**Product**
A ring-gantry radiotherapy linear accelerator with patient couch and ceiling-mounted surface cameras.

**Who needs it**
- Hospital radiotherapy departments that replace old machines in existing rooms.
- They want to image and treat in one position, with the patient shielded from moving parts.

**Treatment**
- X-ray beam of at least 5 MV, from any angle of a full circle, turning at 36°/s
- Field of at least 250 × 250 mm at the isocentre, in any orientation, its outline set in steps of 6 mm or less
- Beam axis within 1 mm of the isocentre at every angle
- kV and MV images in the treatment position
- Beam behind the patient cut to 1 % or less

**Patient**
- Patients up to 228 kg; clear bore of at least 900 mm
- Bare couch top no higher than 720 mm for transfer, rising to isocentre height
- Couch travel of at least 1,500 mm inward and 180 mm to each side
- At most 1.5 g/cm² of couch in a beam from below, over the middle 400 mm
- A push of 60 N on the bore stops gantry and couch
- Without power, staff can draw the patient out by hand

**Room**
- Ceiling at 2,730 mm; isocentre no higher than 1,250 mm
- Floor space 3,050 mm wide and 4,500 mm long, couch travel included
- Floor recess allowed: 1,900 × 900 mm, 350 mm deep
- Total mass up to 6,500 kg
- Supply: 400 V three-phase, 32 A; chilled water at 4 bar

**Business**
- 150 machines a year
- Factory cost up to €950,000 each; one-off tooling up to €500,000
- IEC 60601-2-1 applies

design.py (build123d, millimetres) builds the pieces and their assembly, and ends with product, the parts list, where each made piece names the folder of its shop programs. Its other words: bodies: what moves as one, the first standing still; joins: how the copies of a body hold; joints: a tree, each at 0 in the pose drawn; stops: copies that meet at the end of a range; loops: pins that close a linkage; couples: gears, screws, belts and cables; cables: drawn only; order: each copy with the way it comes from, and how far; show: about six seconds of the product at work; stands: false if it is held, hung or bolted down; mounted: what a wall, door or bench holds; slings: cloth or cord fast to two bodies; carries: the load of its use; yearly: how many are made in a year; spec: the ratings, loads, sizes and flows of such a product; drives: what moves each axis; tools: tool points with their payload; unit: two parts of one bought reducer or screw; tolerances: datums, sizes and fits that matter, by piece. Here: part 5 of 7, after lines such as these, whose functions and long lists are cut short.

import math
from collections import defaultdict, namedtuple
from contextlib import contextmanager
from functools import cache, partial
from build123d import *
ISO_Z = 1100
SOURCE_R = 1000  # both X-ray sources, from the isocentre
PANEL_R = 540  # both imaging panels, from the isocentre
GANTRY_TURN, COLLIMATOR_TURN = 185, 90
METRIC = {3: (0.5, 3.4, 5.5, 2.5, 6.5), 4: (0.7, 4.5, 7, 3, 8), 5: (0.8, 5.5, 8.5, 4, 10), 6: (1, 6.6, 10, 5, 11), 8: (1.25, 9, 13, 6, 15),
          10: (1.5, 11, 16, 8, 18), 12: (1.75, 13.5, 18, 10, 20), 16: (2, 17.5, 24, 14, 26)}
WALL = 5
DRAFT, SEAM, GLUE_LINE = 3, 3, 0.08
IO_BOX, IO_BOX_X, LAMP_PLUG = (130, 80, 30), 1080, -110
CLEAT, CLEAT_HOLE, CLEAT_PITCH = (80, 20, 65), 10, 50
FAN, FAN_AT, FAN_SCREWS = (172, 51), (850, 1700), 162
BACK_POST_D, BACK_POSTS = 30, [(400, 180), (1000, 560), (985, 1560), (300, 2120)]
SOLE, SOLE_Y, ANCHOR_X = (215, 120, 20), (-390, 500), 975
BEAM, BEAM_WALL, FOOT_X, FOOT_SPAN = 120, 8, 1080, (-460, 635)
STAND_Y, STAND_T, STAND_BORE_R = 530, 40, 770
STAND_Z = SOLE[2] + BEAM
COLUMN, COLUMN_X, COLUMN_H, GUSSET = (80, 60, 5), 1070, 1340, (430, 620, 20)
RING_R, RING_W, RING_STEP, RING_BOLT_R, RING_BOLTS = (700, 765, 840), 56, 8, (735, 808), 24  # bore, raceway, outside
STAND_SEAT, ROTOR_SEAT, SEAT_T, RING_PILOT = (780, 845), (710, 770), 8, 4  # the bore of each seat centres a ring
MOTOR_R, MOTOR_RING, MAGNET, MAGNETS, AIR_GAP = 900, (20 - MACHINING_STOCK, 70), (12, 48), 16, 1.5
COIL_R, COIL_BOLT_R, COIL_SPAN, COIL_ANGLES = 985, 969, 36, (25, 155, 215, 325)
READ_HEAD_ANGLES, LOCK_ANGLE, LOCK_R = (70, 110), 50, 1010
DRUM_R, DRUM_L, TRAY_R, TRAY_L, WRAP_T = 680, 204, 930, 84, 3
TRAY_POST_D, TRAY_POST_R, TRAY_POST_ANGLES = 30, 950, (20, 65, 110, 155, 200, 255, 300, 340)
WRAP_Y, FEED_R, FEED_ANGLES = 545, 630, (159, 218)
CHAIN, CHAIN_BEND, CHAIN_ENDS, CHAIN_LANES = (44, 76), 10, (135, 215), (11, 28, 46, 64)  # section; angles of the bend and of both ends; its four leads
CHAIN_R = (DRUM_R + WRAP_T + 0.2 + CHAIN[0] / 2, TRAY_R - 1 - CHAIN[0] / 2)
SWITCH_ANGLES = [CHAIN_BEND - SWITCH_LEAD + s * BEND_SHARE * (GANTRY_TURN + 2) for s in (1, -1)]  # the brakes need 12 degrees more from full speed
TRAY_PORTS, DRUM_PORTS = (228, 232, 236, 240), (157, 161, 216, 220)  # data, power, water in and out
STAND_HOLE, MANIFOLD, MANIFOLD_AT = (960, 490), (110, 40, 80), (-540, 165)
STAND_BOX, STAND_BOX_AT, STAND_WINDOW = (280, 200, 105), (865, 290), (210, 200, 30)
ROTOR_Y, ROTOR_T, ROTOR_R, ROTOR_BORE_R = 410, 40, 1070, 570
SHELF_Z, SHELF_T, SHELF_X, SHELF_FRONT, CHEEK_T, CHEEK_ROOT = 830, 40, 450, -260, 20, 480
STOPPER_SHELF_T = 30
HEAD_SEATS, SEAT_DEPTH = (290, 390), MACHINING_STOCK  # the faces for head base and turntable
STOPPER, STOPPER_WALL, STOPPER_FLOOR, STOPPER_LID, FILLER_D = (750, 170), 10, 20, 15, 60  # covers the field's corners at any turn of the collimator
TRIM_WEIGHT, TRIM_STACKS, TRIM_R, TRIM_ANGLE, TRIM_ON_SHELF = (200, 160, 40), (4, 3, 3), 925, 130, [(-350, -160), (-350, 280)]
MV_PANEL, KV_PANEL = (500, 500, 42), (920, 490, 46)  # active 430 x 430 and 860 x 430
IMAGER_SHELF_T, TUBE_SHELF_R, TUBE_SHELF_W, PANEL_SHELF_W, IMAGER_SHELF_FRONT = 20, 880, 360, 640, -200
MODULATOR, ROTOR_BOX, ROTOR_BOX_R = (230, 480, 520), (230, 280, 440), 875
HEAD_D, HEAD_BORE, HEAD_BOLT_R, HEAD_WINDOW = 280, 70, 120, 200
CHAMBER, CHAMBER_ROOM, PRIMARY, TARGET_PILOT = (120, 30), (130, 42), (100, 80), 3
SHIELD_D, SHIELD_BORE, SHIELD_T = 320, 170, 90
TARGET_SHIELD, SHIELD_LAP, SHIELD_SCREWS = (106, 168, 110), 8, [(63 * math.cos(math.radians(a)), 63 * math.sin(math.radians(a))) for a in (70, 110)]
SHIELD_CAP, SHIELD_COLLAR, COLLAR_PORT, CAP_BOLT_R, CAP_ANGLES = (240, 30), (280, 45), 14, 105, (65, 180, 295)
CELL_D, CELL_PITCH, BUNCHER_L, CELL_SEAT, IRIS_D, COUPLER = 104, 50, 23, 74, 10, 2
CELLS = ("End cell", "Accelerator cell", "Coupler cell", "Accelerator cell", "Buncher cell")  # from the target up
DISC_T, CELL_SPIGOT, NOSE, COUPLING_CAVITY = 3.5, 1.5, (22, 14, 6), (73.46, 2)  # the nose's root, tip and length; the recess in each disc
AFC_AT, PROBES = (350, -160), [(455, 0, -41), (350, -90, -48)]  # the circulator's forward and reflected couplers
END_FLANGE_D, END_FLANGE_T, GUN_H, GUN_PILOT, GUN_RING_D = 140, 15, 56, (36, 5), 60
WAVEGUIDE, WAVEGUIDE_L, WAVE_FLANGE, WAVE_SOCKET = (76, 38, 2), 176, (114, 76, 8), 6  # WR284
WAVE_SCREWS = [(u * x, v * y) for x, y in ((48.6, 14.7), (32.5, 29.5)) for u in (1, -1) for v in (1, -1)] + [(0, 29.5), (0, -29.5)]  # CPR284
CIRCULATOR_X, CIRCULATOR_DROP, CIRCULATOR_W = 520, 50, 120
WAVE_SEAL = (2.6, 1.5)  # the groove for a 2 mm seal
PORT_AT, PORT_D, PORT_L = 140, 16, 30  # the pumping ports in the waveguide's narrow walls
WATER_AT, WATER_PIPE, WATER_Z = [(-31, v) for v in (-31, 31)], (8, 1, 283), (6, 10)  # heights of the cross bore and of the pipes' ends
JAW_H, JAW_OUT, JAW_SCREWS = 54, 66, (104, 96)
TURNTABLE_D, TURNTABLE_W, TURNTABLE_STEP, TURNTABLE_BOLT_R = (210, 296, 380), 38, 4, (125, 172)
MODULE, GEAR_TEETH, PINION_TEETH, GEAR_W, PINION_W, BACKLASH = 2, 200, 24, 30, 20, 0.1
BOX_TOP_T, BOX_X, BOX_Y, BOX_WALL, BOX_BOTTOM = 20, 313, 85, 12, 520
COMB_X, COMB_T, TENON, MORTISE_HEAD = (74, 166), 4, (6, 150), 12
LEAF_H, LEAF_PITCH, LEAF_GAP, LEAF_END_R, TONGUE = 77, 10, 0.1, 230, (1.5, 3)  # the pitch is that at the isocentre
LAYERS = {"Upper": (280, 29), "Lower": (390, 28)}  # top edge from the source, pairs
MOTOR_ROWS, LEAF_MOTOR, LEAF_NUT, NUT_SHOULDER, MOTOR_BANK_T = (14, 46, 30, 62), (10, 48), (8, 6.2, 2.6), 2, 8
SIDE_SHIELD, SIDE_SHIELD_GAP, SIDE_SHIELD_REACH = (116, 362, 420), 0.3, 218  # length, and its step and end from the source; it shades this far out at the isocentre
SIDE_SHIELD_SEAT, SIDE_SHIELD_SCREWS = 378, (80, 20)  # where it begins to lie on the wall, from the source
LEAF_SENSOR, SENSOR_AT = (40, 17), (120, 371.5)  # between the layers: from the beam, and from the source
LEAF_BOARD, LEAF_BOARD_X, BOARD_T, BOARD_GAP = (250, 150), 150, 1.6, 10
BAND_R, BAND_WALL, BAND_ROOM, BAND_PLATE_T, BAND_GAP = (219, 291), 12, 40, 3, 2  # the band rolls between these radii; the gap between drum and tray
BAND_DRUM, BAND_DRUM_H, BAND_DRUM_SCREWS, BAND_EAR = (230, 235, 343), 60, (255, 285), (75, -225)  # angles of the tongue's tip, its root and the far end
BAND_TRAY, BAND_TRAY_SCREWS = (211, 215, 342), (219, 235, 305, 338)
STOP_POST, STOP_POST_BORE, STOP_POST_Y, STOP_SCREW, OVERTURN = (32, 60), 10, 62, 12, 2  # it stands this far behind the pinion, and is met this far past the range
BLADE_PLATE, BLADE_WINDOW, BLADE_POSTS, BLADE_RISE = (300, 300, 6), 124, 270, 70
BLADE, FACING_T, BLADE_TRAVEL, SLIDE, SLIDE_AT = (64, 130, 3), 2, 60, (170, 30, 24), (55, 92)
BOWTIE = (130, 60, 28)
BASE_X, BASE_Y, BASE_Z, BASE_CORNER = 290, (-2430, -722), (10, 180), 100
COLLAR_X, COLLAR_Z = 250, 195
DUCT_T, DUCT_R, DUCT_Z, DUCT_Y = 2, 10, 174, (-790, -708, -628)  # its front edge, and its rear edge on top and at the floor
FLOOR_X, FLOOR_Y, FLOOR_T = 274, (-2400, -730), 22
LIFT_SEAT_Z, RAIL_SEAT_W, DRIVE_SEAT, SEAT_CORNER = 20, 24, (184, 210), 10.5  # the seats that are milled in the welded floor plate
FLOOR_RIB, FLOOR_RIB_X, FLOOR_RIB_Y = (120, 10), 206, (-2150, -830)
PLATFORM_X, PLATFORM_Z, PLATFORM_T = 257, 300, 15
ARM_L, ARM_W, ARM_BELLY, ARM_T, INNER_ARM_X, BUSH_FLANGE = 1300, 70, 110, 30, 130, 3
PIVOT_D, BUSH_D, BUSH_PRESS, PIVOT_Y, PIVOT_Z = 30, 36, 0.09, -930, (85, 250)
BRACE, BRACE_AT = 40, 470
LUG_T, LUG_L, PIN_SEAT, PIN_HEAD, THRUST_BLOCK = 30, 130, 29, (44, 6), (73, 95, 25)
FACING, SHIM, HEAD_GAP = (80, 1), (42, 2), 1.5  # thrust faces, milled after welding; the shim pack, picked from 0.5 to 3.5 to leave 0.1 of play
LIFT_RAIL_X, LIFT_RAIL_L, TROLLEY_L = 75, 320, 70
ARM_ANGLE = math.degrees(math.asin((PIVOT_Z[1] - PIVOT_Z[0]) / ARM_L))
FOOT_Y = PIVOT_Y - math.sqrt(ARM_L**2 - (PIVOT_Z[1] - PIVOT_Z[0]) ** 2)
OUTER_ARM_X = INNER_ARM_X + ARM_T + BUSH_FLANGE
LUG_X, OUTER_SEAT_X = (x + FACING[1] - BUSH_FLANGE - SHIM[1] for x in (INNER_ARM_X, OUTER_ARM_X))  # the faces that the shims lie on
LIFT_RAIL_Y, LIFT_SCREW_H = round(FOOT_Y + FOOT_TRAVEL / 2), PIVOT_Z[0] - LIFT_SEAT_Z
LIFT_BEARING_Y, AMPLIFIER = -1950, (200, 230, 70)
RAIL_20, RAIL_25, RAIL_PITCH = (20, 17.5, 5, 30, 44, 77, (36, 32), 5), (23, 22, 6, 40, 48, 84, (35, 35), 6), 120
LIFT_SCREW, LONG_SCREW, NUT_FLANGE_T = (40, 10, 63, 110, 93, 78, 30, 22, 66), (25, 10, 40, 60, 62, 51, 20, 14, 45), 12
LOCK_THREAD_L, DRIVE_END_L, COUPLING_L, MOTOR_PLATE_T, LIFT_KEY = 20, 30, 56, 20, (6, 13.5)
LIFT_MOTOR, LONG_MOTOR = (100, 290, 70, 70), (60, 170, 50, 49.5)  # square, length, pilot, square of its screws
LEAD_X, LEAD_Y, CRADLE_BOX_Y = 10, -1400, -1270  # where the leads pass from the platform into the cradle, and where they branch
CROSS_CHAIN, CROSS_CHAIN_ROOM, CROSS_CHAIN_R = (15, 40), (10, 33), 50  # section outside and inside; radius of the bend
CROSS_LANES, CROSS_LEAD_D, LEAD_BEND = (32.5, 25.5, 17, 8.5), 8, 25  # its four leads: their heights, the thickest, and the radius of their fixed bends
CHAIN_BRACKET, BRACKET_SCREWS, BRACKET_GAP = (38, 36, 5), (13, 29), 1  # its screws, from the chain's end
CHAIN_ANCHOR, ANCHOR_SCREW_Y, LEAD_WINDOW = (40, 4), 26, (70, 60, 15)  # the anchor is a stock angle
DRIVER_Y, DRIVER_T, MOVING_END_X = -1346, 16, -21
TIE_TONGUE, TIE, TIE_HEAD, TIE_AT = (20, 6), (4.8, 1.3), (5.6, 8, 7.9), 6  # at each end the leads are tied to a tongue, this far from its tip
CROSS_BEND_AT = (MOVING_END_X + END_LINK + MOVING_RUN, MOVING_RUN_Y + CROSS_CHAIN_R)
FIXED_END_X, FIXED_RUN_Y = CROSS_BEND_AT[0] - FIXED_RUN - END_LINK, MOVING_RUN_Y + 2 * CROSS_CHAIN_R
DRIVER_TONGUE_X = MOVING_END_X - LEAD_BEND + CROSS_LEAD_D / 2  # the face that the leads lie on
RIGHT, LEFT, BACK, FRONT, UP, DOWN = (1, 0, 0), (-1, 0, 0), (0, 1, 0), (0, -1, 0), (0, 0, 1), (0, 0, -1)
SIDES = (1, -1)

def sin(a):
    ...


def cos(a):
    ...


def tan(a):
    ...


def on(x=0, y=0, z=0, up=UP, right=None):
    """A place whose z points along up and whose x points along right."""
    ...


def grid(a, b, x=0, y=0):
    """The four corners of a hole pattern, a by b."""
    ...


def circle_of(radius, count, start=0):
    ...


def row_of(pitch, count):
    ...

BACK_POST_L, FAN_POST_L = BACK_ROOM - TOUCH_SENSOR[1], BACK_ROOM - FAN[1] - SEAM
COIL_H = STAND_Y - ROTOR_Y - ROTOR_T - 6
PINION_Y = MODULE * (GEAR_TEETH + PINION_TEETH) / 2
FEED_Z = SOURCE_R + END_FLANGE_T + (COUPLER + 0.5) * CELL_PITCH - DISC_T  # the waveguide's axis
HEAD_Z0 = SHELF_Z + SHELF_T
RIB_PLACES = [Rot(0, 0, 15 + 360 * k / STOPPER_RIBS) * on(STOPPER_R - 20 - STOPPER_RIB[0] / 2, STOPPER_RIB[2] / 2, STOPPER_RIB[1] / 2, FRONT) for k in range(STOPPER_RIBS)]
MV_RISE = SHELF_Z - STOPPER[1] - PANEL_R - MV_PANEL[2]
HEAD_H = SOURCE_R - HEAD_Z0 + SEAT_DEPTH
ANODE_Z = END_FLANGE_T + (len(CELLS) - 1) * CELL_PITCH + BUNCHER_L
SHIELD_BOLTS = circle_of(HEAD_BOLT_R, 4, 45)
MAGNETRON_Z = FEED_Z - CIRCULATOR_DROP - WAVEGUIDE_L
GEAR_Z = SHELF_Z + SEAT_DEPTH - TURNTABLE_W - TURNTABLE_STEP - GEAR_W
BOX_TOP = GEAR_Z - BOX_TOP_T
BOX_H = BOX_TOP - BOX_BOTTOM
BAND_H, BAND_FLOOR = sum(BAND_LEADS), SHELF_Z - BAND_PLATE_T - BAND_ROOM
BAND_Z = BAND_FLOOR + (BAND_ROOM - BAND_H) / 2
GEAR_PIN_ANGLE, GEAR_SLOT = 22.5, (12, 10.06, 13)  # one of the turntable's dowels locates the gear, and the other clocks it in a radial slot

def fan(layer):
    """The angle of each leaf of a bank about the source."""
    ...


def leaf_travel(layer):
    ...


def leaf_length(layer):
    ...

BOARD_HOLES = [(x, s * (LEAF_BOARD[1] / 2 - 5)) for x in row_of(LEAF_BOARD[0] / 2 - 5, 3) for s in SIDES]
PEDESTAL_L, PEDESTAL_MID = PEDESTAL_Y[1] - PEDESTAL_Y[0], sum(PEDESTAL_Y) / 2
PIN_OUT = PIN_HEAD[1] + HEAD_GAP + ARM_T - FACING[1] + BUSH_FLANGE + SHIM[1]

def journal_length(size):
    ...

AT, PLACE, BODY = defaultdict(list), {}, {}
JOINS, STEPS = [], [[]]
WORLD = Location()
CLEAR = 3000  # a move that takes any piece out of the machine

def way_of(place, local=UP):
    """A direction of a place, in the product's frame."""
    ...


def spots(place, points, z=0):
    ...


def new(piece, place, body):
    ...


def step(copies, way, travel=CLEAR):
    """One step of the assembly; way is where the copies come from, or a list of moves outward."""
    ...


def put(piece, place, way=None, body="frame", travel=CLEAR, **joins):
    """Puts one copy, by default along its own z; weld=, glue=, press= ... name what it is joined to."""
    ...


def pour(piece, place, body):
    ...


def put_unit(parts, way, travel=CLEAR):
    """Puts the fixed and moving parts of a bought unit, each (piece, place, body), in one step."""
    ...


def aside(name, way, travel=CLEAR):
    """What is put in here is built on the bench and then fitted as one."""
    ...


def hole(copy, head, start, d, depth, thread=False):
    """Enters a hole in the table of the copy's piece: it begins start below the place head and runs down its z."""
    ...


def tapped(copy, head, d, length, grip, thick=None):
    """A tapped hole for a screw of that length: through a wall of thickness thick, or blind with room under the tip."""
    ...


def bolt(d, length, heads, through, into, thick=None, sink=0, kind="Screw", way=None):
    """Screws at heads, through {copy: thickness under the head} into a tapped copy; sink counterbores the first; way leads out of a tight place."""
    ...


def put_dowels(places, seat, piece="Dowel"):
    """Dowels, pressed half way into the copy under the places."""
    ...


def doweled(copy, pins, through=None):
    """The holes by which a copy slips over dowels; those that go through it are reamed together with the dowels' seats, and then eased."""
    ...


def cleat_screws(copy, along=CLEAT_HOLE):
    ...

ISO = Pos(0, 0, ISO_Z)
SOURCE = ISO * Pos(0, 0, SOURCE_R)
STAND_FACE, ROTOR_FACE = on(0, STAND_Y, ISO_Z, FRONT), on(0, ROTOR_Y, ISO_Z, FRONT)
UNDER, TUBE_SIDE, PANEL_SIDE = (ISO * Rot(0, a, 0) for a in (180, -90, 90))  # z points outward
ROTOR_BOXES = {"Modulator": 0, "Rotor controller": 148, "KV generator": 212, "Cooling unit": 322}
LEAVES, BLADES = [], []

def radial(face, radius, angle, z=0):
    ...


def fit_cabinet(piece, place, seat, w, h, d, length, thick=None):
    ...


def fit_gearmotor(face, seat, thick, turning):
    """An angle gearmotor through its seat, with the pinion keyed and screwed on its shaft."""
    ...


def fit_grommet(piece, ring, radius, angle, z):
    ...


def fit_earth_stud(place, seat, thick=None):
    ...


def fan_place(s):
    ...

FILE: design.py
def fit_stand():
    feet, posts, fans, rear = {}, {}, {}, STAND_Y + STAND_T
    with aside("stand", UP):
        cross = put("Cross beam", on(BEAM / 2 - FOOT_X, rear, STAND_Z - 50, RIGHT, UP))
        for s in SIDES:
            feet[s] = put("Foot beam", on(s * FOOT_X, FOOT_SPAN[0], STAND_Z - BEAM / 2, BACK), (s, 0, 0), weld=cross)
            for y in SOLE_Y:
                put("Sole plate", on(s * ANCHOR_X, y, 0, UP, (s, 0, 0)), DOWN, weld=feet[s])
        stand = put("Stand plate", on(0, rear, ISO_Z, FRONT), UP, weld=[*feet.values(), cross])
        for s in SIDES:
            put("Column", on(s * COLUMN_X, rear + COLUMN[1] / 2, STAND_Z), weld=[stand, feet[s]])
            put("Gusset", on(s * FOOT_X + GUSSET[2] / 2, STAND_Y, STAND_Z, LEFT, FRONT), FRONT, weld=[stand, feet[s]])
            posts[s] = [put("Back post", on(s * x, rear, z, BACK), weld=stand) for x, z in BACK_POSTS]
            fans[s] = [put("Fan post", place, weld=stand) for place in spots(fan_place(s), [(0, v) for v in row_of(FAN_SCREWS, 2)], -FAN_POST_L)]
        seat = put("Stand seat", STAND_FACE, weld=stand)
        tray = put("Cable tray", on(0, rear + TRAY_L, ISO_Z, FRONT), BACK, weld=stand)
        for angle in TRAY_POST_ANGLES:
            put("Tray post", radial(STAND_FACE, TRAY_POST_R, angle, -STAND_T) * Rot(180, 0, 0), weld=stand)
        for angle, lane in zip(TRAY_PORTS, CHAIN_LANES):
            fit_grommet("Small grommet" if lane == CHAIN_LANES[0] else "Grommet", tray, TRAY_R, angle, -STAND_T - lane)
    fit_earth_stud(on(STAND_BOX_AT[0], rear, STAND_BOX_AT[1] + 210, BACK), stand)
    manifold = put("Water manifold", on(MANIFOLD_AT[0], rear, MANIFOLD_AT[1], BACK))
    bolt(6, 90, spots(PLACE[manifold], [(-10, 0), (10, 0)], MANIFOLD[2]), {manifold: MANIFOLD[2]}, stand)
    bearing = STAND_FACE * Pos(0, 0, SEAT_T)
    outer, inner = put_unit([("Main bearing outer", bearing, "frame"), ("Main bearing inner", bearing, "rotor")], FRONT)
    bolt(16, 80, spots(bearing, circle_of(RING_BOLT_R[1], RING_BOLTS), RING_W - 17), {outer: RING_W - 17, seat: SEAT_T}, stand, STAND_T, sink=17)
    for angle in COIL_ANGLES:
        coil = put("Coil unit", radial(STAND_FACE, 0, angle))
        bolt(8, 80, [radial(STAND_FACE, COIL_BOLT_R, angle + a, COIL_H - 9) for a in row_of(15, 3)], {coil: COIL_H - 9}, stand, sink=9)
    heads = [radial(STAND_FACE, MOTOR_R + 13.4, angle) for angle in READ_HEAD_ANGLES]
    switches = [radial(STAND_FACE, TRAY_R + 20, angle, -STAND_T) * Rot(180, 0, 0) for angle in SWITCH_ANGLES]
    for piece, places, height, length in (("Read head", heads, 23, 30), ("Limit switch", switches, 56, 60)):
        for place in places:
            bolt(5, length, spots(place, [(0, -18), (0, 18)], height - 6), {put(piece, place): height - 6}, stand, sink=6)
    for place in switches:
        hole(tray, place * on(-15, 0, CHAIN[1] / 2, RIGHT), 0, 24, 3 * WRAP_T)  # the switch looks through it at the chain
    lock = put("Lock bolt", radial(STAND_FACE, LOCK_R, LOCK_ANGLE))
    hole(stand, PLACE[lock], 0, 30, STAND_T)
    bolt(10, 30, spots(PLACE[lock], [(0, -36), (0, 36)], 14), {lock: 14}, stand)
    for s, piece in zip(SIDES, ("Power unit", "Gantry controller")):
        fit_cabinet(piece, on(s * STAND_BOX_AT[0], rear, STAND_BOX_AT[1], BACK, (s, 0, 0)), stand, *STAND_BOX[:2], 6, 16)
    return stand, feet, posts, fans, inner


def fit_rotor(stand, ring):
    """The welded rotor with its magnets and scale, on the bearing; then the brakes."""
    rear, seats = ROTOR_FACE * Pos(0, 0, -ROTOR_T), {}
    with aside("rotor", FRONT):
        plate = put("Rotor plate", rear, body="rotor")
        seat = put("Rotor seat", rear * Rot(180, 0, 0), BACK, "rotor", weld=plate)
        drum = put("Cable drum", rear * Pos(0, 0, -DRUM_L), BACK, "rotor", weld=plate)
        carrier = put("Motor ring", rear * Pos(0, 0, -MOTOR_RING[1]), BACK, "rotor", weld=plate)
        for name, side in (("Head shelf", ISO), ("Stopper shelf", UNDER)):
            seats[name] = put(name, side * Pos(0, 0, SHELF_Z), FRONT, "rotor", weld=plate)
            for s in SIDES:
                piece = "Magnetron cheek" if s > 0 and side is ISO else "Cheek"
                seats[piece] = put(piece, side * on(s * (SHELF_X - CHEEK_T / 2) - CHEEK_T / 2, 0, SHELF_Z, RIGHT), FRONT, "rotor", weld=[plate, seats[name]])
        for name, side, radius, width in (("Tube shelf", TUBE_SIDE, TUBE_SHELF_R, TUBE_SHELF_W), ("Panel shelf", PANEL_SIDE, PANEL_R + KV_PANEL[2], PANEL_SHELF_W)):
            seats[name] = put(name, side * Pos(0, 0, radius), FRONT, "rotor", weld=plate)
            for s in SIDES:
                put("Imager rib", side * on(s * (width / 2 - 14) + 6, ROTOR_Y, radius + IMAGER_SHELF_T, LEFT, FRONT), FRONT, "rotor", weld=[plate, seats[name]])
        seats["Bracket"] = put("Circulator bracket", ISO * on(350, CIRCULATOR_W / 2 + 12, HEAD_Z0, FRONT), UP, "rotor", weld=seats["Head shelf"])
        for k in range(MAGNETS):
            place = radial(rear, 0, 360 * k / MAGNETS, -MAGNET[1] - 7)
            put("Magnet segment", place, way_of(place, RIGHT), "rotor", 400, glue=carrier)
        put("Encoder tape", rear * Pos(0, 0, -MOTOR_RING[1]), BACK, "rotor", glue=carrier)
        for angle in DRUM_PORTS:
            fit_grommet("Grommet", drum, DRUM_R, angle, STAND_Y - WRAP_Y)
    bolt(16, 80, spots(ROTOR_FACE, circle_of(RING_BOLT_R[0], RING_BOLTS)), {plate: ROTOR_T, seat: SEAT_T}, ring)
    for angle in (0, 180):
        place = radial(STAND_FACE, ROTOR_R, angle)
        brake = put("Gantry brake", place, way_of(place, RIGHT))
        bolt(12, 45, spots(place, grid(34, 158, 40), 25), {brake: 25}, stand, STAND_T)
    ends = [radial(STAND_FACE, 0, angle, -STAND_T) for angle in CHAIN_ENDS]
    moving, fixed, _ = put_unit([("Chain inner run", ends[0], "rotor"), ("Chain outer run", ends[1], "frame"), ("Chain carrier", ends[1], "frame")], BACK)
    bolt(6, 90, [ends[1] * on(CHAIN_R[1] + u, -20, -CHAIN[1], DOWN) for u in (-12, 12)], {fixed: CHAIN[1]}, stand)
    for lane in CHAIN_LANES[:2]:
        head = radial(ends[0], DRUM_R - 0.1, -2, -lane) * on(up=LEFT)
        hole(drum, head, -1, METRIC[6][1], WRAP_T + 2)
        bolt(6, 12, [head], {None: WRAP_T}, moving, kind="Button screw", way=[tuple(20 * v for v in way_of(head)), (0, CLEAR, 0)])
    wall = put("Tray wall", on(0, STAND_Y + STAND_T + TRAY_L, ISO_Z, BACK))
    for k, post in enumerate(AT["Tray post"]):
        bolt(6, 16, [post * Pos(0, 0, TRAY_L + WRAP_T)], {wall: WRAP_T}, f"Tray post-{k + 1}", kind="Button screw")
    return plate, seats


def fit_wave_seal(face):
    put("Waveguide seal", face * Pos(0, 0, -WAVE_SEAL[1]), body="rotor")


def bolt_flange(back, flange, into):
    """The ten screws of a waveguide flange; each row is brought in past one broad wall."""
    for s in SIDES:
        way = [way_of(back, (0, 0, 22)), way_of(back, (0, 60 * s, 0)), (0, -CLEAR, 0)]
        bolt(6, 20, spots(back, [p for p in WAVE_SCREWS if s * p[1] > 0]), {flange: WAVE_FLANGE[2]}, into, way=way)


def fit_accelerator(feed):
    """Brazed in one heat; then gun and pump are welded on, and the whole is baked, pumped out and sealed before it is fitted."""
    with aside("brazed guide", UP):
        flange = put("Target flange", SOURCE, body="rotor")
        put("Target", SOURCE, DOWN, "rotor", braze=flange)
        put("Water plug", SOURCE * on(WATER_AT[1][0], WATER_AT[1][1] + 7, WATER_Z[0], BACK), body="rotor", braze=flange)
        stack = [flange]
        for k, cell in enumerate(CELLS):
            z = END_FLANGE_T + k * CELL_PITCH
            for way in (DOWN, UP) if k else ():
                stack.append(put("Coupling disc", SOURCE * on(0, 0, z - DISC_T, way), UP, "rotor", braze=stack[-1]))
            stack.append(put(cell, SOURCE * Pos(0, 0, z), body="rotor", braze=stack[-1]))
        anode = put("Anode plate", SOURCE * on(0, 0, ANODE_Z + END_FLANGE_T, DOWN), UP, "rotor", braze=stack[-1])
        ring = put("Gun ring", PLACE[anode], UP, "rotor", braze=anode)
        pipes = [put("Water pipe", place, body="rotor", braze=[*stack, anode]) for place in spots(SOURCE, WATER_AT, WATER_Z[1])]
        guide = put("Waveguide", feed, body="rotor", braze="Coupler cell-1")
        inlet = put("Waveguide flange", feed * Pos(0, 0, WAVEGUIDE_L - WAVE_FLANGE[2]), body="rotor", braze=guide)
        put("RF window", feed * Pos(0, 0, WAVEGUIDE_L - 20), body="rotor", braze=guide)
        port, _ = (put(piece, feed * on(s * WAVEGUIDE[0] / 2, 0, PORT_AT, (s, 0, 0), UP), body="rotor", braze=guide) for piece, s in (("Pump port", -1), ("Pinch-off tube", 1)))
    gun = put("Electron gun", SOURCE * Pos(0, 0, ANODE_Z + END_FLANGE_T), body="rotor", weld=ring)
    put("Ion pump", PLACE[port] * Pos(0, 0, PORT_L), body="rotor", weld=port)
    JOINS.append([pour("Gun potting", PLACE[gun], "rotor"), gun, "glue"])
    fit_wave_seal(feed * Pos(0, 0, WAVEGUIDE_L))
    return flange, pipes, inlet

def fit_beam_line(seats):
    shelf, seat = seats["Head shelf"], SOURCE * Pos(0, 0, -HEAD_H)
    pins = put_dowels(spots(seat, circle_of(HEAD_BOLT_R, 2, 75)), shelf)
    with aside("head base", UP):
        base = doweled(put("Head base", seat, body="rotor"), pins)
        chamber = put("Monitor chamber", seat * on(0, 0, CHAMBER_ROOM[1], DOWN), body="rotor")
        bolt(4, 40, spots(PLACE[chamber], circle_of(56, 3), CHAMBER[1]), {chamber: CHAMBER[1]}, base)
        put("Primary collimator", SOURCE * Pos(0, 0, -PRIMARY[1] - TARGET_PILOT), body="rotor")
    heads = spots(SOURCE, circle_of(HEAD_BOLT_R, 4, 20))
    bolt(12, 160, heads, {base: HEAD_H}, shelf, SHELF_T - 2 * SEAT_DEPTH)
    feed = ISO * on(CELL_D / 2 - WAVE_SOCKET, 0, FEED_Z, RIGHT)
    rings = [put("Shield ring", SOURCE, body="rotor")]
    for head in heads:
        hole(rings[0], head, -14, 22, 14)
    with aside("accelerator", UP):
        flange, pipes, inlet = fit_accelerator(feed)
        halves = [put("Target shield", SOURCE * Rot(0, 0, turn), way, "rotor") for turn, way in ((0, BACK), (180, FRONT))]
    for half in halves:
        bolt(6, 120, spots(PLACE[half], SHIELD_SCREWS, TARGET_SHIELD[2] - 7), {half: TARGET_SHIELD[2] - 7 - END_FLANGE_T, flange: END_FLANGE_T}, base, sink=7)
    circulator = put("Circulator", ISO * Pos(0, 0, FEED_Z), [(15, 0, 0), (0, -CLEAR, 0)], "rotor")
    bolt_flange(PLACE[inlet] * Rot(180, 0, 0), inlet, circulator)
    bolt(8, 25, spots(ISO * on(350, CIRCULATOR_W / 2, FEED_Z, BACK), grid(120, 50), 12), {seats["Bracket"]: 12}, circulator)
    rings += [put(piece, SOURCE * Pos(0, 0, k * SHIELD_T), body="rotor") for k, piece in ((1, "Slotted shield ring"), (2, "Shield ring"))]
    bolt(16, 300, spots(SOURCE, SHIELD_BOLTS, 3 * SHIELD_T), dict.fromkeys(rings[::-1], SHIELD_T), base)
    for pipe, way in zip(pipes, (FRONT, BACK)):
        put("Hose elbow", PLACE[pipe] * on(0, 0, WATER_PIPE[2], UP, way), body="rotor", crimp=pipe)  # its nut swages a ferrule onto the pipe
    collar, sink = put("Shield collar", SOURCE * Pos(0, 0, 3 * SHIELD_T), body="rotor"), 11
    cap = put("Shield cap", PLACE[collar] * Pos(0, 0, SHIELD_COLLAR[1]), body="rotor")
    bolt(10, 80, [radial(PLACE[cap], CAP_BOLT_R, angle, SHIELD_CAP[1] - sink) for angle in CAP_ANGLES], {cap: SHIELD_CAP[1] - sink, collar: SHIELD_COLLAR[1]}, rings[-1], sink=sink)
    riser, rising = ISO * on(CIRCULATOR_X, 0, MAGNETRON_Z, UP, BACK), [(0, 0, -15), (0, -CLEAR, 0)]  # each flange meets its seal squarely
    with aside("feed waveguide", rising):
        guide = put("Flexible waveguide", riser, body="rotor")
        fit_wave_seal(riser * Rot(180, 0, 0))
        fit_wave_seal(riser * Pos(0, 0, WAVEGUIDE_L))
    bolt_flange(riser * on(0, 0, WAVEGUIDE_L - WAVE_FLANGE[2], DOWN), guide, circulator)
    magnetron = put("Magnetron", ISO * Pos(CIRCULATOR_X, 0, MAGNETRON_Z), rising, "rotor")
    bolt(10, 40, spots(ISO * on(SHELF_X, 0, MAGNETRON_Z - 145, LEFT), grid(160, 70), CHEEK_T), {seats["Magnetron cheek"]: CHEEK_T}, magnetron)
    bolt_flange(riser * Pos(0, 0, WAVE_FLANGE[2]), guide, magnetron)
    control = put("Frequency control", ISO * Pos(*AFC_AT, HEAD_Z0), FRONT, "rotor")
    bolt(4, 40, spots(PLACE[control], [(-52, -25), (52, -25)], IO_BOX[2]), {control: IO_BOX[2]}, shelf, way=[(0, 0, 45), (0, -CLEAR, 0)])


def fit_leaves(turn, bank_name):
    """One side's two banks, set to an oval field; each leaf gets its nut on the bench. Gives the motors, which follow later."""
    side = SOURCE * Rot(0, 0, turn)
    outward, motors = way_of(side, RIGHT), []
    for layer, (top, _) in LAYERS.items():
        travel = leaf_travel(layer)
        for k, angle in enumerate(fan(layer)):
            name = f"{layer.lower()} leaf {bank_name}{k + 1}"
            tip = round(1 + 0.36 * travel * math.sqrt(max(1 - (angle / 6.5) ** 2, 0)))
            ray = side * Rot(angle, 0, 0)
            row = -top - MOTOR_ROWS[k % len(MOTOR_ROWS)]
            with aside(name, outward, 400):
                blade = put(f"{layer} leaf", ray * on(tip, 0, -top, FRONT), body=name)
                nut = put(f"{layer} leaf nut", ray * on(tip + leaf_length(layer), 0, row, RIGHT, UP), way_of(ray, BACK), name, 10, glue=blade)
            motor = new(f"{layer} leaf motor", ray * on(BOX_X, 0, row, RIGHT, UP), "collimator")
            LEAVES.append({"name": name, "leaf": blade, "by": [motor, nut], "axis": outward, "range": [LEAF_GAP - travel / 2 - tip, travel / 2 - tip], "tip": tip, "layer": layer, "number": k, "angle": angle})
            motors.append(motor)
    return side * on(BOX_X, 0, 0, RIGHT), motors


def fit_band_tray(shelf, way):
    """Lid, wall and floor are screwed up under the shelf together."""
    layers = (("Band plate", SHELF_Z - BAND_PLATE_T), ("Band wall", BAND_FLOOR), ("Band plate", BAND_FLOOR - BAND_PLATE_T))
    with aside("band tray", way):
        lid, wall, floor = (put(piece, ISO * Pos(0, 0, z), DOWN, "rotor") for piece, z in layers)
    heads = [radial(PLACE[floor], BAND_R[1] + BAND_WALL / 2, angle) * Rot(180, 0, 0) for angle in BAND_TRAY_SCREWS]
    bolt(6, 60, heads, {floor: BAND_PLATE_T, wall: BAND_ROOM, lid: BAND_PLATE_T}, shelf, kind="Button screw", way=way)
    return wall


def tie_band(drum, wall):
    for seat, radius, tip, s in ((drum, BAND_R[0], BAND_DRUM[0], -1), (wall, BAND_R[1], BAND_TRAY[0], 1)):
        place = radial(ISO, radius, tip + math.degrees(TIE_AT / radius), BAND_Z + BAND_H / 2) * on(up=FRONT, right=(s, 0, 0))
        tie = new("Band tie", place, BODY[seat])
        STEPS[-1].append({"put": [tie], "in_place": "tied"})
        JOINS.append([tie, seat, "tie"])


def fit_collimator(shelf):
    """Two dowels in each joint carry the source's axis from the shelf through bearing and gear to the combs."""
    under = ISO * on(0, 0, SHELF_Z + SEAT_DEPTH, DOWN)
    drop = [(0, 0, -130), (0, -CLEAR, 0)]
    pins = put_dowels(spots(under, circle_of(TURNTABLE_BOLT_R[1], 2)), shelf)
    with aside("turntable", drop):
        outer, inner = put_unit([("Turntable outer", under, "rotor"), ("Turntable inner", under, "collimator")], DOWN)
        gear_pins = put_dowels(spots(ISO * on(0, 0, GEAR_Z + GEAR_W, DOWN), circle_of(TURNTABLE_BOLT_R[0], 2, GEAR_PIN_ANGLE)), inner)
    doweled(outer, pins[:1])
    bolt(10, 45, spots(under, circle_of(TURNTABLE_BOLT_R[1], 8, 22.5), TURNTABLE_W - 11), {outer: TURNTABLE_W - 11}, shelf, sink=11, way=drop)
    face = ISO * on(0, PINION_Y, SHELF_Z, DOWN, LEFT)
    with aside("collimator drive", drop):
        plate = put("Gearmotor plate", face, body="rotor")
        fit_gearmotor(face, plate, 8, "collimator pinion")
    bolt(8, 25, spots(face, [(-75, STOP_POST_Y), (75, STOP_POST_Y), (-78, 5)], 8), {plate: 8}, shelf, way=drop)
    post, sink = put("Stop post", face * Pos(0, STOP_POST_Y, 8), drop, "rotor"), 35
    bolt(8, 50, [PLACE[post] * Pos(0, 0, STOP_POST[1] - sink)], {post: STOP_POST[1] - sink, plate: 8}, shelf, sink=sink, way=drop)
    tray_wall = fit_band_tray(shelf, drop)
    with aside("ring gear", drop):
        gear = doweled(put("Ring gear", ISO * Pos(0, 0, GEAR_Z) * Rot(0, 0, 180 / GEAR_TEETH), body="collimator"), gear_pins[:1])
        pins = put_dowels(spots(ISO * on(0, 0, GEAR_Z, DOWN), circle_of(160, 2)), gear)
    bolt(10, 35, spots(ISO * on(0, 0, GEAR_Z, DOWN), circle_of(TURNTABLE_BOLT_R[0], 8), -11), {gear: GEAR_W - 11}, inner, sink=11, way=drop)
    middle = BOX_BOTTOM + BOX_H / 2
    with aside("leaf box", drop):
        walls = [put("Leaf box wall", ISO * on(0, BOX_Y + BOX_WALL, middle, FRONT), BACK, "collimator")]
        step([new("Leaf comb", SOURCE * on(s * x - COMB_T / 2, 0, 0, RIGHT), "collimator") for s in SIDES for x in COMB_X], FRONT, 300)
        sensors = [put("Leaf sensor", SOURCE * Pos(s * SENSOR_AT[0], 0, -SENSOR_AT[1]), FRONT, "collimator", 300) for s in SIDES]
        shields = [put("Side shield", SOURCE * Rot(0, 0, turn), FRONT, "collimator", 300) for turn in (0, 180)]
        walls.append(put("Leaf box wall", ISO * on(0, -BOX_Y - BOX_WALL, middle, BACK, LEFT), FRONT, "collimator"))
        for s, wall, shield in zip(SIDES, walls, shields):
            seat = PLACE[shield] * on(0, BOX_Y + BOX_WALL, -(SIDE_SHIELD_SEAT + SIDE_SHIELD[2]) / 2, BACK)
            bolt(6, 25, spots(seat, grid(*SIDE_SHIELD_SCREWS)), {wall: BOX_WALL}, shield)
            for sensor in sensors:
                face = PLACE[sensor] * on(0, s * (BOX_Y + BOX_WALL), 0, (0, s, 0))
                bolt(4, 20, spots(face, [(x, 0) for x in row_of(LEAF_SENSOR[0] - 12, 2)]), {wall: BOX_WALL}, sensor)
                hole(wall, face, 0, 12, BOX_WALL)
            pins += put_dowels(spots(ISO, [(x, s * (BOX_Y + BOX_WALL / 2)) for x in row_of(448, 2)], BOX_TOP), wall, "Small dowel")
        top = doweled(put("Leaf box top", ISO * Pos(0, 0, BOX_TOP), body="collimator"), pins, BOX_TOP_T)
        for s, wall in zip(SIDES, walls):
            bolt(6, 25, spots(ISO, [(x, s * (BOX_Y + BOX_WALL / 2)) for x in row_of(112, 6)], GEAR_Z - 7), {top: BOX_TOP_T - 7}, wall, sink=7)
        drum = put("Band drum", ISO * Pos(0, 0, GEAR_Z), body="collimator")
        bolt(6, 35, [radial(PLACE[top], BAND_R[0] - BAND_WALL / 2, angle) * Rot(180, 0, 0) for angle in BAND_DRUM_SCREWS], {top: BOX_TOP_T}, drum)
        reach = PINION_Y + STOP_POST_Y
        swing = COLLIMATOR_TURN + OVERTURN + math.degrees((STOP_POST[0] + METRIC[STOP_SCREW][2]) / 2 / reach)
        bolt(STOP_SCREW, BOX_TOP_T, [radial(ISO, reach, 90 + s * swing, GEAR_Z) for s in SIDES], {}, top, BOX_TOP_T)
        lower = [put("Lower jaw", ISO * Pos(0, 0, GEAR_Z) * Rot(0, 0, a), body="collimator") for a in (0, 180)]
        upper = [put("Upper jaw", ISO * Pos(0, 0, GEAR_Z + JAW_H) * Rot(0, 0, a), body="collimator") for a in (90, 270)]
        for x, y in grid(*JAW_SCREWS):
            bolt(8, 120, spots(ISO, [(x, y)], GEAR_Z + 2 * JAW_H - 9), {upper[y < 0]: JAW_H - 9, lower[x < 0]: JAW_H}, top, BOX_TOP_T, sink=9)
        for turn, bank_name in ((0, "A"), (180, "B")):
            end, motors = fit_leaves(turn, bank_name)
            bank = put("Motor bank", end, body="collimator")
            for s, wall in zip(SIDES, walls[::-1] if turn else walls):
                bolt(5, 20, spots(end, [(s * (BOX_Y + BOX_WALL / 2), middle - SOURCE_R + v) for v in row_of(80, 3)], MOTOR_BANK_T), {bank: MOTOR_BANK_T}, wall)
            for motor in motors:
                tapped(bank, PLACE[motor] * Pos(0, 0, MOTOR_BANK_T), 8, MOTOR_BANK_T, 0, MOTOR_BANK_T)
            step(motors, way_of(end), 250)
        for wall in walls:
            for s in SIDES:
                seat = PLACE[wall] * on(s * LEAF_BOARD_X, 0, 0, DOWN, LEFT)
                spacers = [new("Board spacer", place, "collimator") for place in spots(seat, BOARD_HOLES)]
                step(spacers, way_of(seat), 200)
                board = put("Leaf board", seat * Pos(0, 0, BOARD_GAP), body="collimator")
                for copy in spacers:
                    bolt(3, 20, [PLACE[copy] * Pos(0, 0, BOARD_GAP + BOARD_T)], {board: BOARD_T, copy: BOARD_GAP}, wall, BOX_WALL)
    bolt(10, 35, spots(ISO * on(0, 0, BOX_TOP, DOWN), grid(150, 300) + [(0, -155), (0, 155)]), {top: BOX_TOP_T}, gear, GEAR_W, way=[(0, 0, -300), (0, -CLEAR, 0)])
    tie_band(drum, tray_wall)


def fit_imagers(plate, seats):
    shelf = seats["Tube shelf"]
    inside = TUBE_SIDE * on(0, 0, TUBE_SHELF_R, DOWN, LEFT)
    x_ray = put("KV tube", TUBE_SIDE * on(0, 0, SOURCE_R, DOWN, LEFT), FRONT, "rotor")
    bolt(10, 35, spots(inside, grid(100, 130)), {shelf: IMAGER_SHELF_T}, x_ray)
    bowtie = put("Bowtie filter", inside * on(0, BOWTIE[1] / 2, 0, FRONT), way_of(inside), "rotor", 300)
    bolt(5, 40, spots(inside, [(-55, 0), (55, 0)], BOWTIE[2]), {bowtie: BOWTIE[2]}, shelf, IMAGER_SHELF_T)
    pillars = [put("Blade pillar", place, body="rotor", travel=200) for place in spots(inside, grid(BLADE_POSTS, BLADE_POSTS))]
    with aside("kV collimator", [tuple(40 * v for v in way_of(inside)), (0, -CLEAR, 0)]):
        stage = put("Blade plate", inside * Pos(0, 0, BLADE_RISE), body="rotor")
        for name, face in (("Y", PLACE[stage] * on(0, 0, BLADE_PLATE[2], UP, BACK)), ("X", PLACE[stage] * on(up=DOWN))):  # the wide way is cut nearer the focus
            for k in (1, 2):
                side, body = face * Rot(0, 0, 180 * k), f"kV blade {name}{k}"
                table_at = side * Pos(BLADE_TRAVEL + BLADE[0] / 2, SLIDE_AT[1])
                slide, table = put_unit([("Blade slide", side * Pos(*SLIDE_AT), "rotor"), ("Blade table", table_at, body)], way_of(side))
                bolt(3, 20, spots(PLACE[slide], [(-78, -8), (-78, 8), (78, -10), (78, 10)], 14), {slide: 14}, stage, BLADE_PLATE[2], sink=8)
                blade = put("KV blade", side * Pos(BLADE_TRAVEL, 0, SLIDE[2]), body=body)
                bolt(3, 8, spots(table_at, [(-10, 0), (10, 0)], SLIDE[2] + BLADE[2]), {blade: BLADE[2]}, table)
                put("Blade facing", PLACE[blade] * Pos(0, 0, BLADE[2]), body=body, glue=blade)
                BLADES.append({"name": body, "by": [slide, table], "axis": way_of(side, RIGHT), "range": [-BLADE_TRAVEL, 0]})
    for copy in pillars:
        bolt(6, 90, [PLACE[copy] * Pos(0, 0, BLADE_RISE + BLADE_PLATE[2])], {stage: BLADE_PLATE[2], copy: BLADE_RISE}, shelf, IMAGER_SHELF_T)
    panel = put("KV panel", PANEL_SIDE * on(0, 0, PANEL_R + KV_PANEL[2], DOWN, LEFT), FRONT, "rotor")
    bolt(8, 35, spots(PLACE[seats["Panel shelf"]], grid(520, 320), IMAGER_SHELF_T), {seats["Panel shelf"]: IMAGER_SHELF_T}, panel)
    hole(seats["Panel shelf"], PLACE[seats["Panel shelf"]] * Pos(10, ROTOR_Y - 55, IMAGER_SHELF_T), 0, 60, IMAGER_SHELF_T)
    for piece, angle in ROTOR_BOXES.items():
        fit_cabinet(piece, radial(ROTOR_FACE, ROTOR_BOX_R, angle), plate, *(MODULATOR if piece == "Modulator" else ROTOR_BOX)[:2], 10, 25)
    fit_earth_stud(PLACE["Rotor controller-1"] * Pos(-80, ROTOR_BOX[1] / 2 + 70), plate)


def fit_stopper(shelf):
    seat = UNDER * on(0, 0, SHELF_Z, DOWN, LEFT)
    face = seat * Pos(0, 0, STOPPER[1])
    with aside("beam stopper", FRONT):
        floor = put("Stopper floor", seat, body="rotor")
        for place in RIB_PLACES:
            put("Stopper rib", seat * Pos(0, 0, STOPPER_FLOOR) * place, way_of(seat), "rotor", weld=floor)
        wall = put("Stopper wall", seat * Pos(0, 0, STOPPER_FLOOR), body="rotor", weld=floor)
        lid = put("Stopper lid", face * Pos(0, 0, -STOPPER_LID), body="rotor", weld=wall)
        pour("Beam stopper", PLACE[wall], "rotor")
        pillars = [put("Panel pillar", place, body="rotor") for place in spots(face, grid(MV_PANEL[0] - 34, MV_PANEL[1] - 34))]
        panel = put("MV panel", face * Pos(0, 0, MV_RISE), body="rotor")
        for copy in pillars:
            bolt(8, 120, [PLACE[copy] * Pos(0, 0, MV_RISE + MV_PANEL[2] - 14)], {panel: MV_PANEL[2] - 14, copy: MV_RISE}, lid, STOPPER_LID, sink=14)
    washers = [put("Stopper washer", place, body="rotor", travel=30) for place in spots(PLACE[shelf], grid(520, 400) + [(-260, 0), (260, 0)], STOPPER_SHELF_T)]
    for washer in washers:
        bolt(16, 50, [PLACE[washer] * Pos(0, 0, 3)], {None: 3, shelf: STOPPER_SHELF_T}, floor, STOPPER_FLOOR)


def fit_weights(plate, shelf):
    """Three stacks bring the rotor's centre of mass onto its axis."""
    stacks = [(plate, radial(ROTOR_FACE, TRIM_R, TRIM_ANGLE)), *((shelf, place) for place in spots(ISO, TRIM_ON_SHELF, HEAD_Z0))]
    for (seat, place), count in zip(stacks, TRIM_STACKS):
        weights = [put("Trim weight", place * Pos(0, 0, k * TRIM_WEIGHT[2]), body="rotor") for k in range(count)]
        bolt(12, 20 + count * TRIM_WEIGHT[2], spots(PLACE[weights[-1]], grid(120, 100), TRIM_WEIGHT[2]), dict.fromkeys(weights[::-1], TRIM_WEIGHT[2]), seat)


def rail_screws(place, size, length):
    return spots(place, [(x, 0) for x in row_of(RAIL_PITCH, int((length - 14) // RAIL_PITCH) + 1)], size[1] - size[2] - 3)


def fit_rail(name, size, length, place, stations, seat, bodies, screw, thick=None):
    """A rail screwed down on its seat, with a carriage at each station; the carriages are pushed clear of the screws."""
    bar, *blocks = put_unit([(f"{name} rail", place, bodies[0]), *((f"{name} block", place * Pos(x, 0, 0), bodies[1]) for x in stations)], UP)
    bolt(size[2], screw, rail_screws(place, size, length), {bar: size[1] - size[2] - 3}, seat, thick, sink=size[2] + 3)
    first = (place.inverse() * rail_screws(place, size, length)[0]).position.X
    STEPS[-1][-1]["aside"] = {copy: tuple(Vector(way_of(place, RIGHT)) * (RAIL_PITCH / 2 - (x - first) % RAIL_PITCH)) for copy, x in zip(blocks, stations)}
    return blocks


def bolt_to_block(carriage, size, length, through, sink=0):
    bolt(size[7], length, spots(PLACE[carriage], grid(*size[6]), size[3] + sum(through.values())), through, carriage, sink=sink)


def fit_screw_drive(name, axis, screw, seat, body, height, feet, foot_screws, seat_t):
    """Fixed bearing, coupling and motor of a ball screw whose shoulder lies at axis."""
    size, (square, _, _, pitch) = (LIFT_SCREW, LIFT_MOTOR) if name == "Lift" else (LONG_SCREW, LONG_MOTOR)
    outward, turning, top = way_of(axis, DOWN), BODY[screw], 1.5 * size[6]

    def back_and_up(distance):
        return [tuple(distance * v for v in outward), (0, 0, CLEAR)]

    support, rings = put_unit([(f"{name} support", axis, body), (f"{name} support rings", axis, turning)], back_and_up(journal_length(size) + 45))
    JOINS.append([rings, screw, "press"])  # k5
    put(f"{name} lock nut", axis * on(0, 0, -size[8] - 2, DOWN), back_and_up(60), turning)
    bolt(*foot_screws, [axis * on(x, top, -size[8] / 2, BACK) for x in feet], {support: height + top}, seat, seat_t)
    end = -journal_length(size) - DRIVE_END_L - 1
    hubs = put(f"{name} coupling", axis * Pos(0, 0, end - COUPLING_L / 2), back_and_up(40), turning, clamp=screw)
    face = axis * Pos(0, 0, end - 1 - DRIVE_END_L - MOTOR_PLATE_T)
    with aside(f"{name.lower()} motor", back_and_up(35)):
        plate = put(f"{name} motor plate", face, body=body)
        motor, shaft = put_unit([(f"{name} motor", face, body), (f"{name} motor shaft", face, turning)], outward)
        if name == "Lift":
            bolt(5, 30, spots(face, grid(pitch, pitch), MOTOR_PLATE_T), {plate: MOTOR_PLATE_T}, motor)
        else:
            bolt(5, 20, spots(face * Rot(180, 0, 0), grid(pitch, pitch), 8), {motor: 8}, plate, MOTOR_PLATE_T)
    JOINS.append([hubs, shaft, "clamp"])
    if name == "Lift":
        bolt(6, 45, [face * on(s * (square / 2 + 1), 30 - height, MOTOR_PLATE_T / 2, BACK) for s in SIDES], {plate: 30}, seat, seat_t, sink=height + square / 2 - 25)
    else:
        bolt(6, 20, [face * on(s * 13, 7 - height - seat_t, MOTOR_PLATE_T / 2, FRONT) for s in SIDES], {seat: seat_t - 7}, plate, sink=7)


def fit_sensor(place, seat, thick):
    sensor = put("Wire sensor", place, body=BODY[seat])
    bolt(4, 12, spots(place, [(-25, 0), (25, 0)], 4), {sensor: 4}, seat, thick)


def pivot(s, x, y, z, seat, across, width=ARM_W, way=None, shim_way=UP):
    """A pin from the side, through a bushed arm and its shims; its cross screw comes from across, through a seat of that width."""
    put("Shim pack", on(s * x, y, z, (s, 0, 0)), shim_way, BODY[seat], 100)
    pin = put("Pivot pin", on(s * (x + PIN_OUT), y, z, (-s, 0, 0), across), (s, 0, 0), BODY[seat], 150)
    head = PLACE[pin] * on(width / 2, 0, PIN_OUT + PIN_SEAT / 2, RIGHT)
    bolt(6, width // 2 - 5, [head], {None: (width - PIVOT_D) / 2}, pin, PIVOT_D / 2, way=way)
    hole(seat, head, 0, METRIC[6][1], width / 2)


def scissor_frame(name, x, rise, bushed):
    """Two arms and their brace, welded, with the bushes pressed in from between them."""
    body, along = f"{name.lower()} arms", (0, cos(ARM_ANGLE), rise * sin(ARM_ANGLE))
    middle = on(0, (PIVOT_Y + FOOT_Y) / 2, sum(PIVOT_Z) / 2, RIGHT, along)
    bar = put(f"{name} brace", middle * Pos(BRACE_AT + 60 * (rise < 0), 0, -x), body=body)
    arms = {s: put(f"{name} arm", middle * Rot(0, 90 - 90 * s, 0) * Pos(0, 0, x), body=body, weld=bar) for s in SIDES}
    for arm in arms.values():
        for k in bushed:
            put("Pivot bush", PLACE[arm] * Pos(k * ARM_L / 2, 0, FACING[1]), way_of(PLACE[arm], DOWN), body, 40, press=arm)
    return arms

def fit_lift():
    floor, lugs = put("Floor plate", WORLD), {}
    for s in SIDES:
        lugs[s] = put("Floor lug", on(s * (OUTER_SEAT_X + FACING[1] - LUG_T), PIVOT_Y, FLOOR_T, (s, 0, 0), (0, s, 0)), UP, weld=floor)
        for x, y in ((38.5, LIFT_BEARING_Y + 1), (LUG_X - 13.5, round(FOOT_Y - TROLLEY_L / 2 - 1.5))):
            put("Thrust block", on(s * x + THRUST_BLOCK[2] / 2, y, FLOOR_T, LEFT, FRONT), UP, weld=floor)
    for s in SIDES:
        put("Floor rib", on(s * FLOOR_RIB_X - FLOOR_RIB[1] / 2, 0, FLOOR_T, RIGHT), UP, weld=floor)
    duct = put("Floor duct", WORLD, [(0, -120, 0), (0, 0, 300)])
    for s in SIDES:
        bolt(4, 10, [on(s * (FLOOR_X + DUCT_T), FLOOR_Y[1] - v, FLOOR_T / 2, (s, 0, 0)) for v in (15, 45)], {duct: DUCT_T}, floor, kind="Button screw")
    blocks = [fit_rail("Floor", RAIL_20, LIFT_RAIL_L, on(s * LIFT_RAIL_X, LIFT_RAIL_Y, LIFT_SEAT_Z, UP, BACK), [FOOT_Y - LIFT_RAIL_Y], floor, ("frame", "lift trolley"), 20, LIFT_SEAT_Z)[0] for s in SIDES]
    axis, seat = on(0, LIFT_BEARING_Y, PIVOT_Z[0], FRONT), on(0, FOOT_Y - TROLLEY_L / 2, PIVOT_Z[0], FRONT)
    with aside("lift trolley", UP):
        trolley = put("Lift trolley", seat * Pos(0, 0, -TROLLEY_L), body="lift trolley")
        screw, nut = put_unit([("Lift screw", axis, "lift screw"), ("Lift nut", seat, "lift trolley")], FRONT)
        bolt(8, 25, spots(seat, grid(LIFT_SCREW[5] * cos(30), LIFT_SCREW[5] * sin(30)), NUT_FLANGE_T), {nut: NUT_FLANGE_T}, trolley)
    for carriage in blocks:
        bolt_to_block(carriage, RAIL_20, 40, {trolley: 35}, 35)
    fit_screw_drive("Lift", axis, screw, floor, "frame", LIFT_SCREW_H, (-66, -42, 42, 66), (12, 130), LIFT_SEAT_Z)
    fit_cabinet("Couch amplifier", on(0, -1330, FLOOR_T), floor, *AMPLIFIER[:2], 5, 16, FLOOR_T)
    fit_sensor(on(0, PIVOT_Y + 40, FLOOR_T), floor, FLOOR_T)
    fit_earth_stud(on(-75, -1130, FLOOR_T), floor, FLOOR_T)
    with aside("outer arms", UP):
        scissor_frame("Outer", OUTER_ARM_X, -1, (-1, 0, 1))
    with aside("inner arms", UP):
        inner = scissor_frame("Inner", INNER_ARM_X, 1, (-1, 1))
    upper, hangers = {}, {}
    with aside("upper trolley", UP):
        slider = put("Upper trolley", on(0, FOOT_Y, PIVOT_Z[1]), body="upper trolley")
        for s in SIDES:
            place = on(s * LIFT_RAIL_X, LIFT_RAIL_Y, PLATFORM_Z, DOWN, BACK)
            upper[s], carriage = put_unit([("Upper rail", place, "platform"), ("Upper block", place * Pos(FOOT_Y - LIFT_RAIL_Y, 0), "upper trolley")], UP)
            bolt_to_block(carriage, RAIL_20, 45, {slider: 40})
    for s in SIDES:
        hangers[s] = put("Platform lug", on(s * (LUG_X - LUG_T), PIVOT_Y, PLATFORM_Z, (s, 0, 0), (0, -s, 0)), UP, "platform")
        pivot(s, OUTER_SEAT_X, PIVOT_Y, PIVOT_Z[0], lugs[s], UP, way=[(0, 0, 32), (0, 120, 0), (0, 0, 1000)])
        pivot(s, LUG_X, FOOT_Y, PIVOT_Z[0], trolley, UP, shim_way=FRONT)
        pivot(s, OUTER_SEAT_X, (PIVOT_Y + FOOT_Y) / 2, sum(PIVOT_Z) / 2, inner[s], way_of(PLACE[inner[s]], BACK), ARM_BELLY)
        pivot(s, OUTER_SEAT_X, FOOT_Y, PIVOT_Z[1], slider, FRONT)
        pivot(s, LUG_X, PIVOT_Y, PIVOT_Z[1], hangers[s], DOWN)
    with aside("base cover", [(0, 0, 15), (0, -20, 0), (0, 0, 600)]):
        cover = put("Base cover", WORLD)
        x = BASE_X - WALL / cos(DRAFT) - (FLOOR_T + CLEAT[1] / 2 - BASE_Z[0]) * tan(DRAFT) - CLEAT[2]
        cleats = [put("Base cleat", on(s * x, PEDESTAL_MID + v, FLOOR_T + CLEAT[1] / 2, (s, 0, 0), UP), DOWN, glue=cover) for s in SIDES for v in (-400, 400)]
    for copy in cleats:
        bolt(5, 30, cleat_screws(copy), {copy: CLEAT[1]}, floor, FLOOR_T)
    bellows = put("Bellows", on(0, PEDESTAL_MID, COLLAR_Z), travel=600, glue=cover)
    platform = put("Platform", on(0, 0, PLATFORM_Z), body="platform", travel=600, glue=bellows)
    deck = PLATFORM_Z + PLATFORM_T
    for s in SIDES:
        bolt(10, 30, spots(WORLD, [(s * (LUG_X - LUG_T / 2), PIVOT_Y + v * (LUG_L / 2 - 11)) for v in SIDES], deck), {platform: PLATFORM_T}, hangers[s], 30)
        bolt(6, 25, spots(WORLD, [(s * LIFT_RAIL_X, LIFT_RAIL_Y + v) for v in row_of(RAIL_PITCH, 3)], deck), {platform: PLATFORM_T}, upper[s])
    return platform


def fit_cross_chain(platform):
    """Anchor and driver are screwed to the chain on the bench; its leads are laid and tied before the lift cover goes on. Gives the driver."""
    (length, high, thick), wall, deck = CHAIN_BRACKET, CHAIN_ANCHOR[1], PLATFORM_Z + PLATFORM_T
    z = deck + CROSS_CHAIN[1] - high / 2
    ends = [on(FIXED_END_X, FIXED_RUN_Y + CROSS_CHAIN[0] / 2, z, BACK), on(MOVING_END_X, DRIVER_Y + DRIVER_T / 2 + thick, z, FRONT)]
    screws, heel = [(x, 0) for x in BRACKET_SCREWS], FIXED_RUN_Y + CROSS_CHAIN[0] / 2 + thick
    with aside("cross chain", UP):
        chain, fixed, moving = put_unit([("Cross chain", on(*CROSS_BEND_AT, deck), "platform"), ("Cross chain bracket", ends[0], "platform"), ("Cross chain bracket", ends[1], "cradle")], UP)
        anchor = put("Chain anchor", on(FIXED_END_X, heel, deck, RIGHT), BACK, "platform", 100)
        bolt(4, 8, spots(ends[0], screws, thick + wall), {anchor: wall}, fixed, thick)
        driver = put("Chain driver", on(0, DRIVER_Y, z - high / 2), FRONT, "cradle", 100)
        bolt(4, 20, spots(ends[1], screws, thick + DRIVER_T), {driver: DRIVER_T}, moving, thick)
    bolt(5, 16, spots(WORLD, [(FIXED_END_X + length / 2 + x, heel + ANCHOR_SCREW_Y) for x in row_of(length / 2, 2)], deck + wall), {anchor: wall}, platform, PLATFORM_T)
    for seat, place in ((chain, on(FIXED_END_X - TIE_TONGUE[0] + TIE_AT, FIXED_RUN_Y + CROSS_LEAD_D / 2, z, RIGHT)), (driver, on(DRIVER_TONGUE_X, LEAD_Y + LEAD_BEND + TIE_AT, z, FRONT))):
        tie = new("Cable tie", place, BODY[seat])
        STEPS[-1].append({"put": [tie], "in_place": "tied"})
        JOINS.append([tie, seat, "tie"])
    return driver
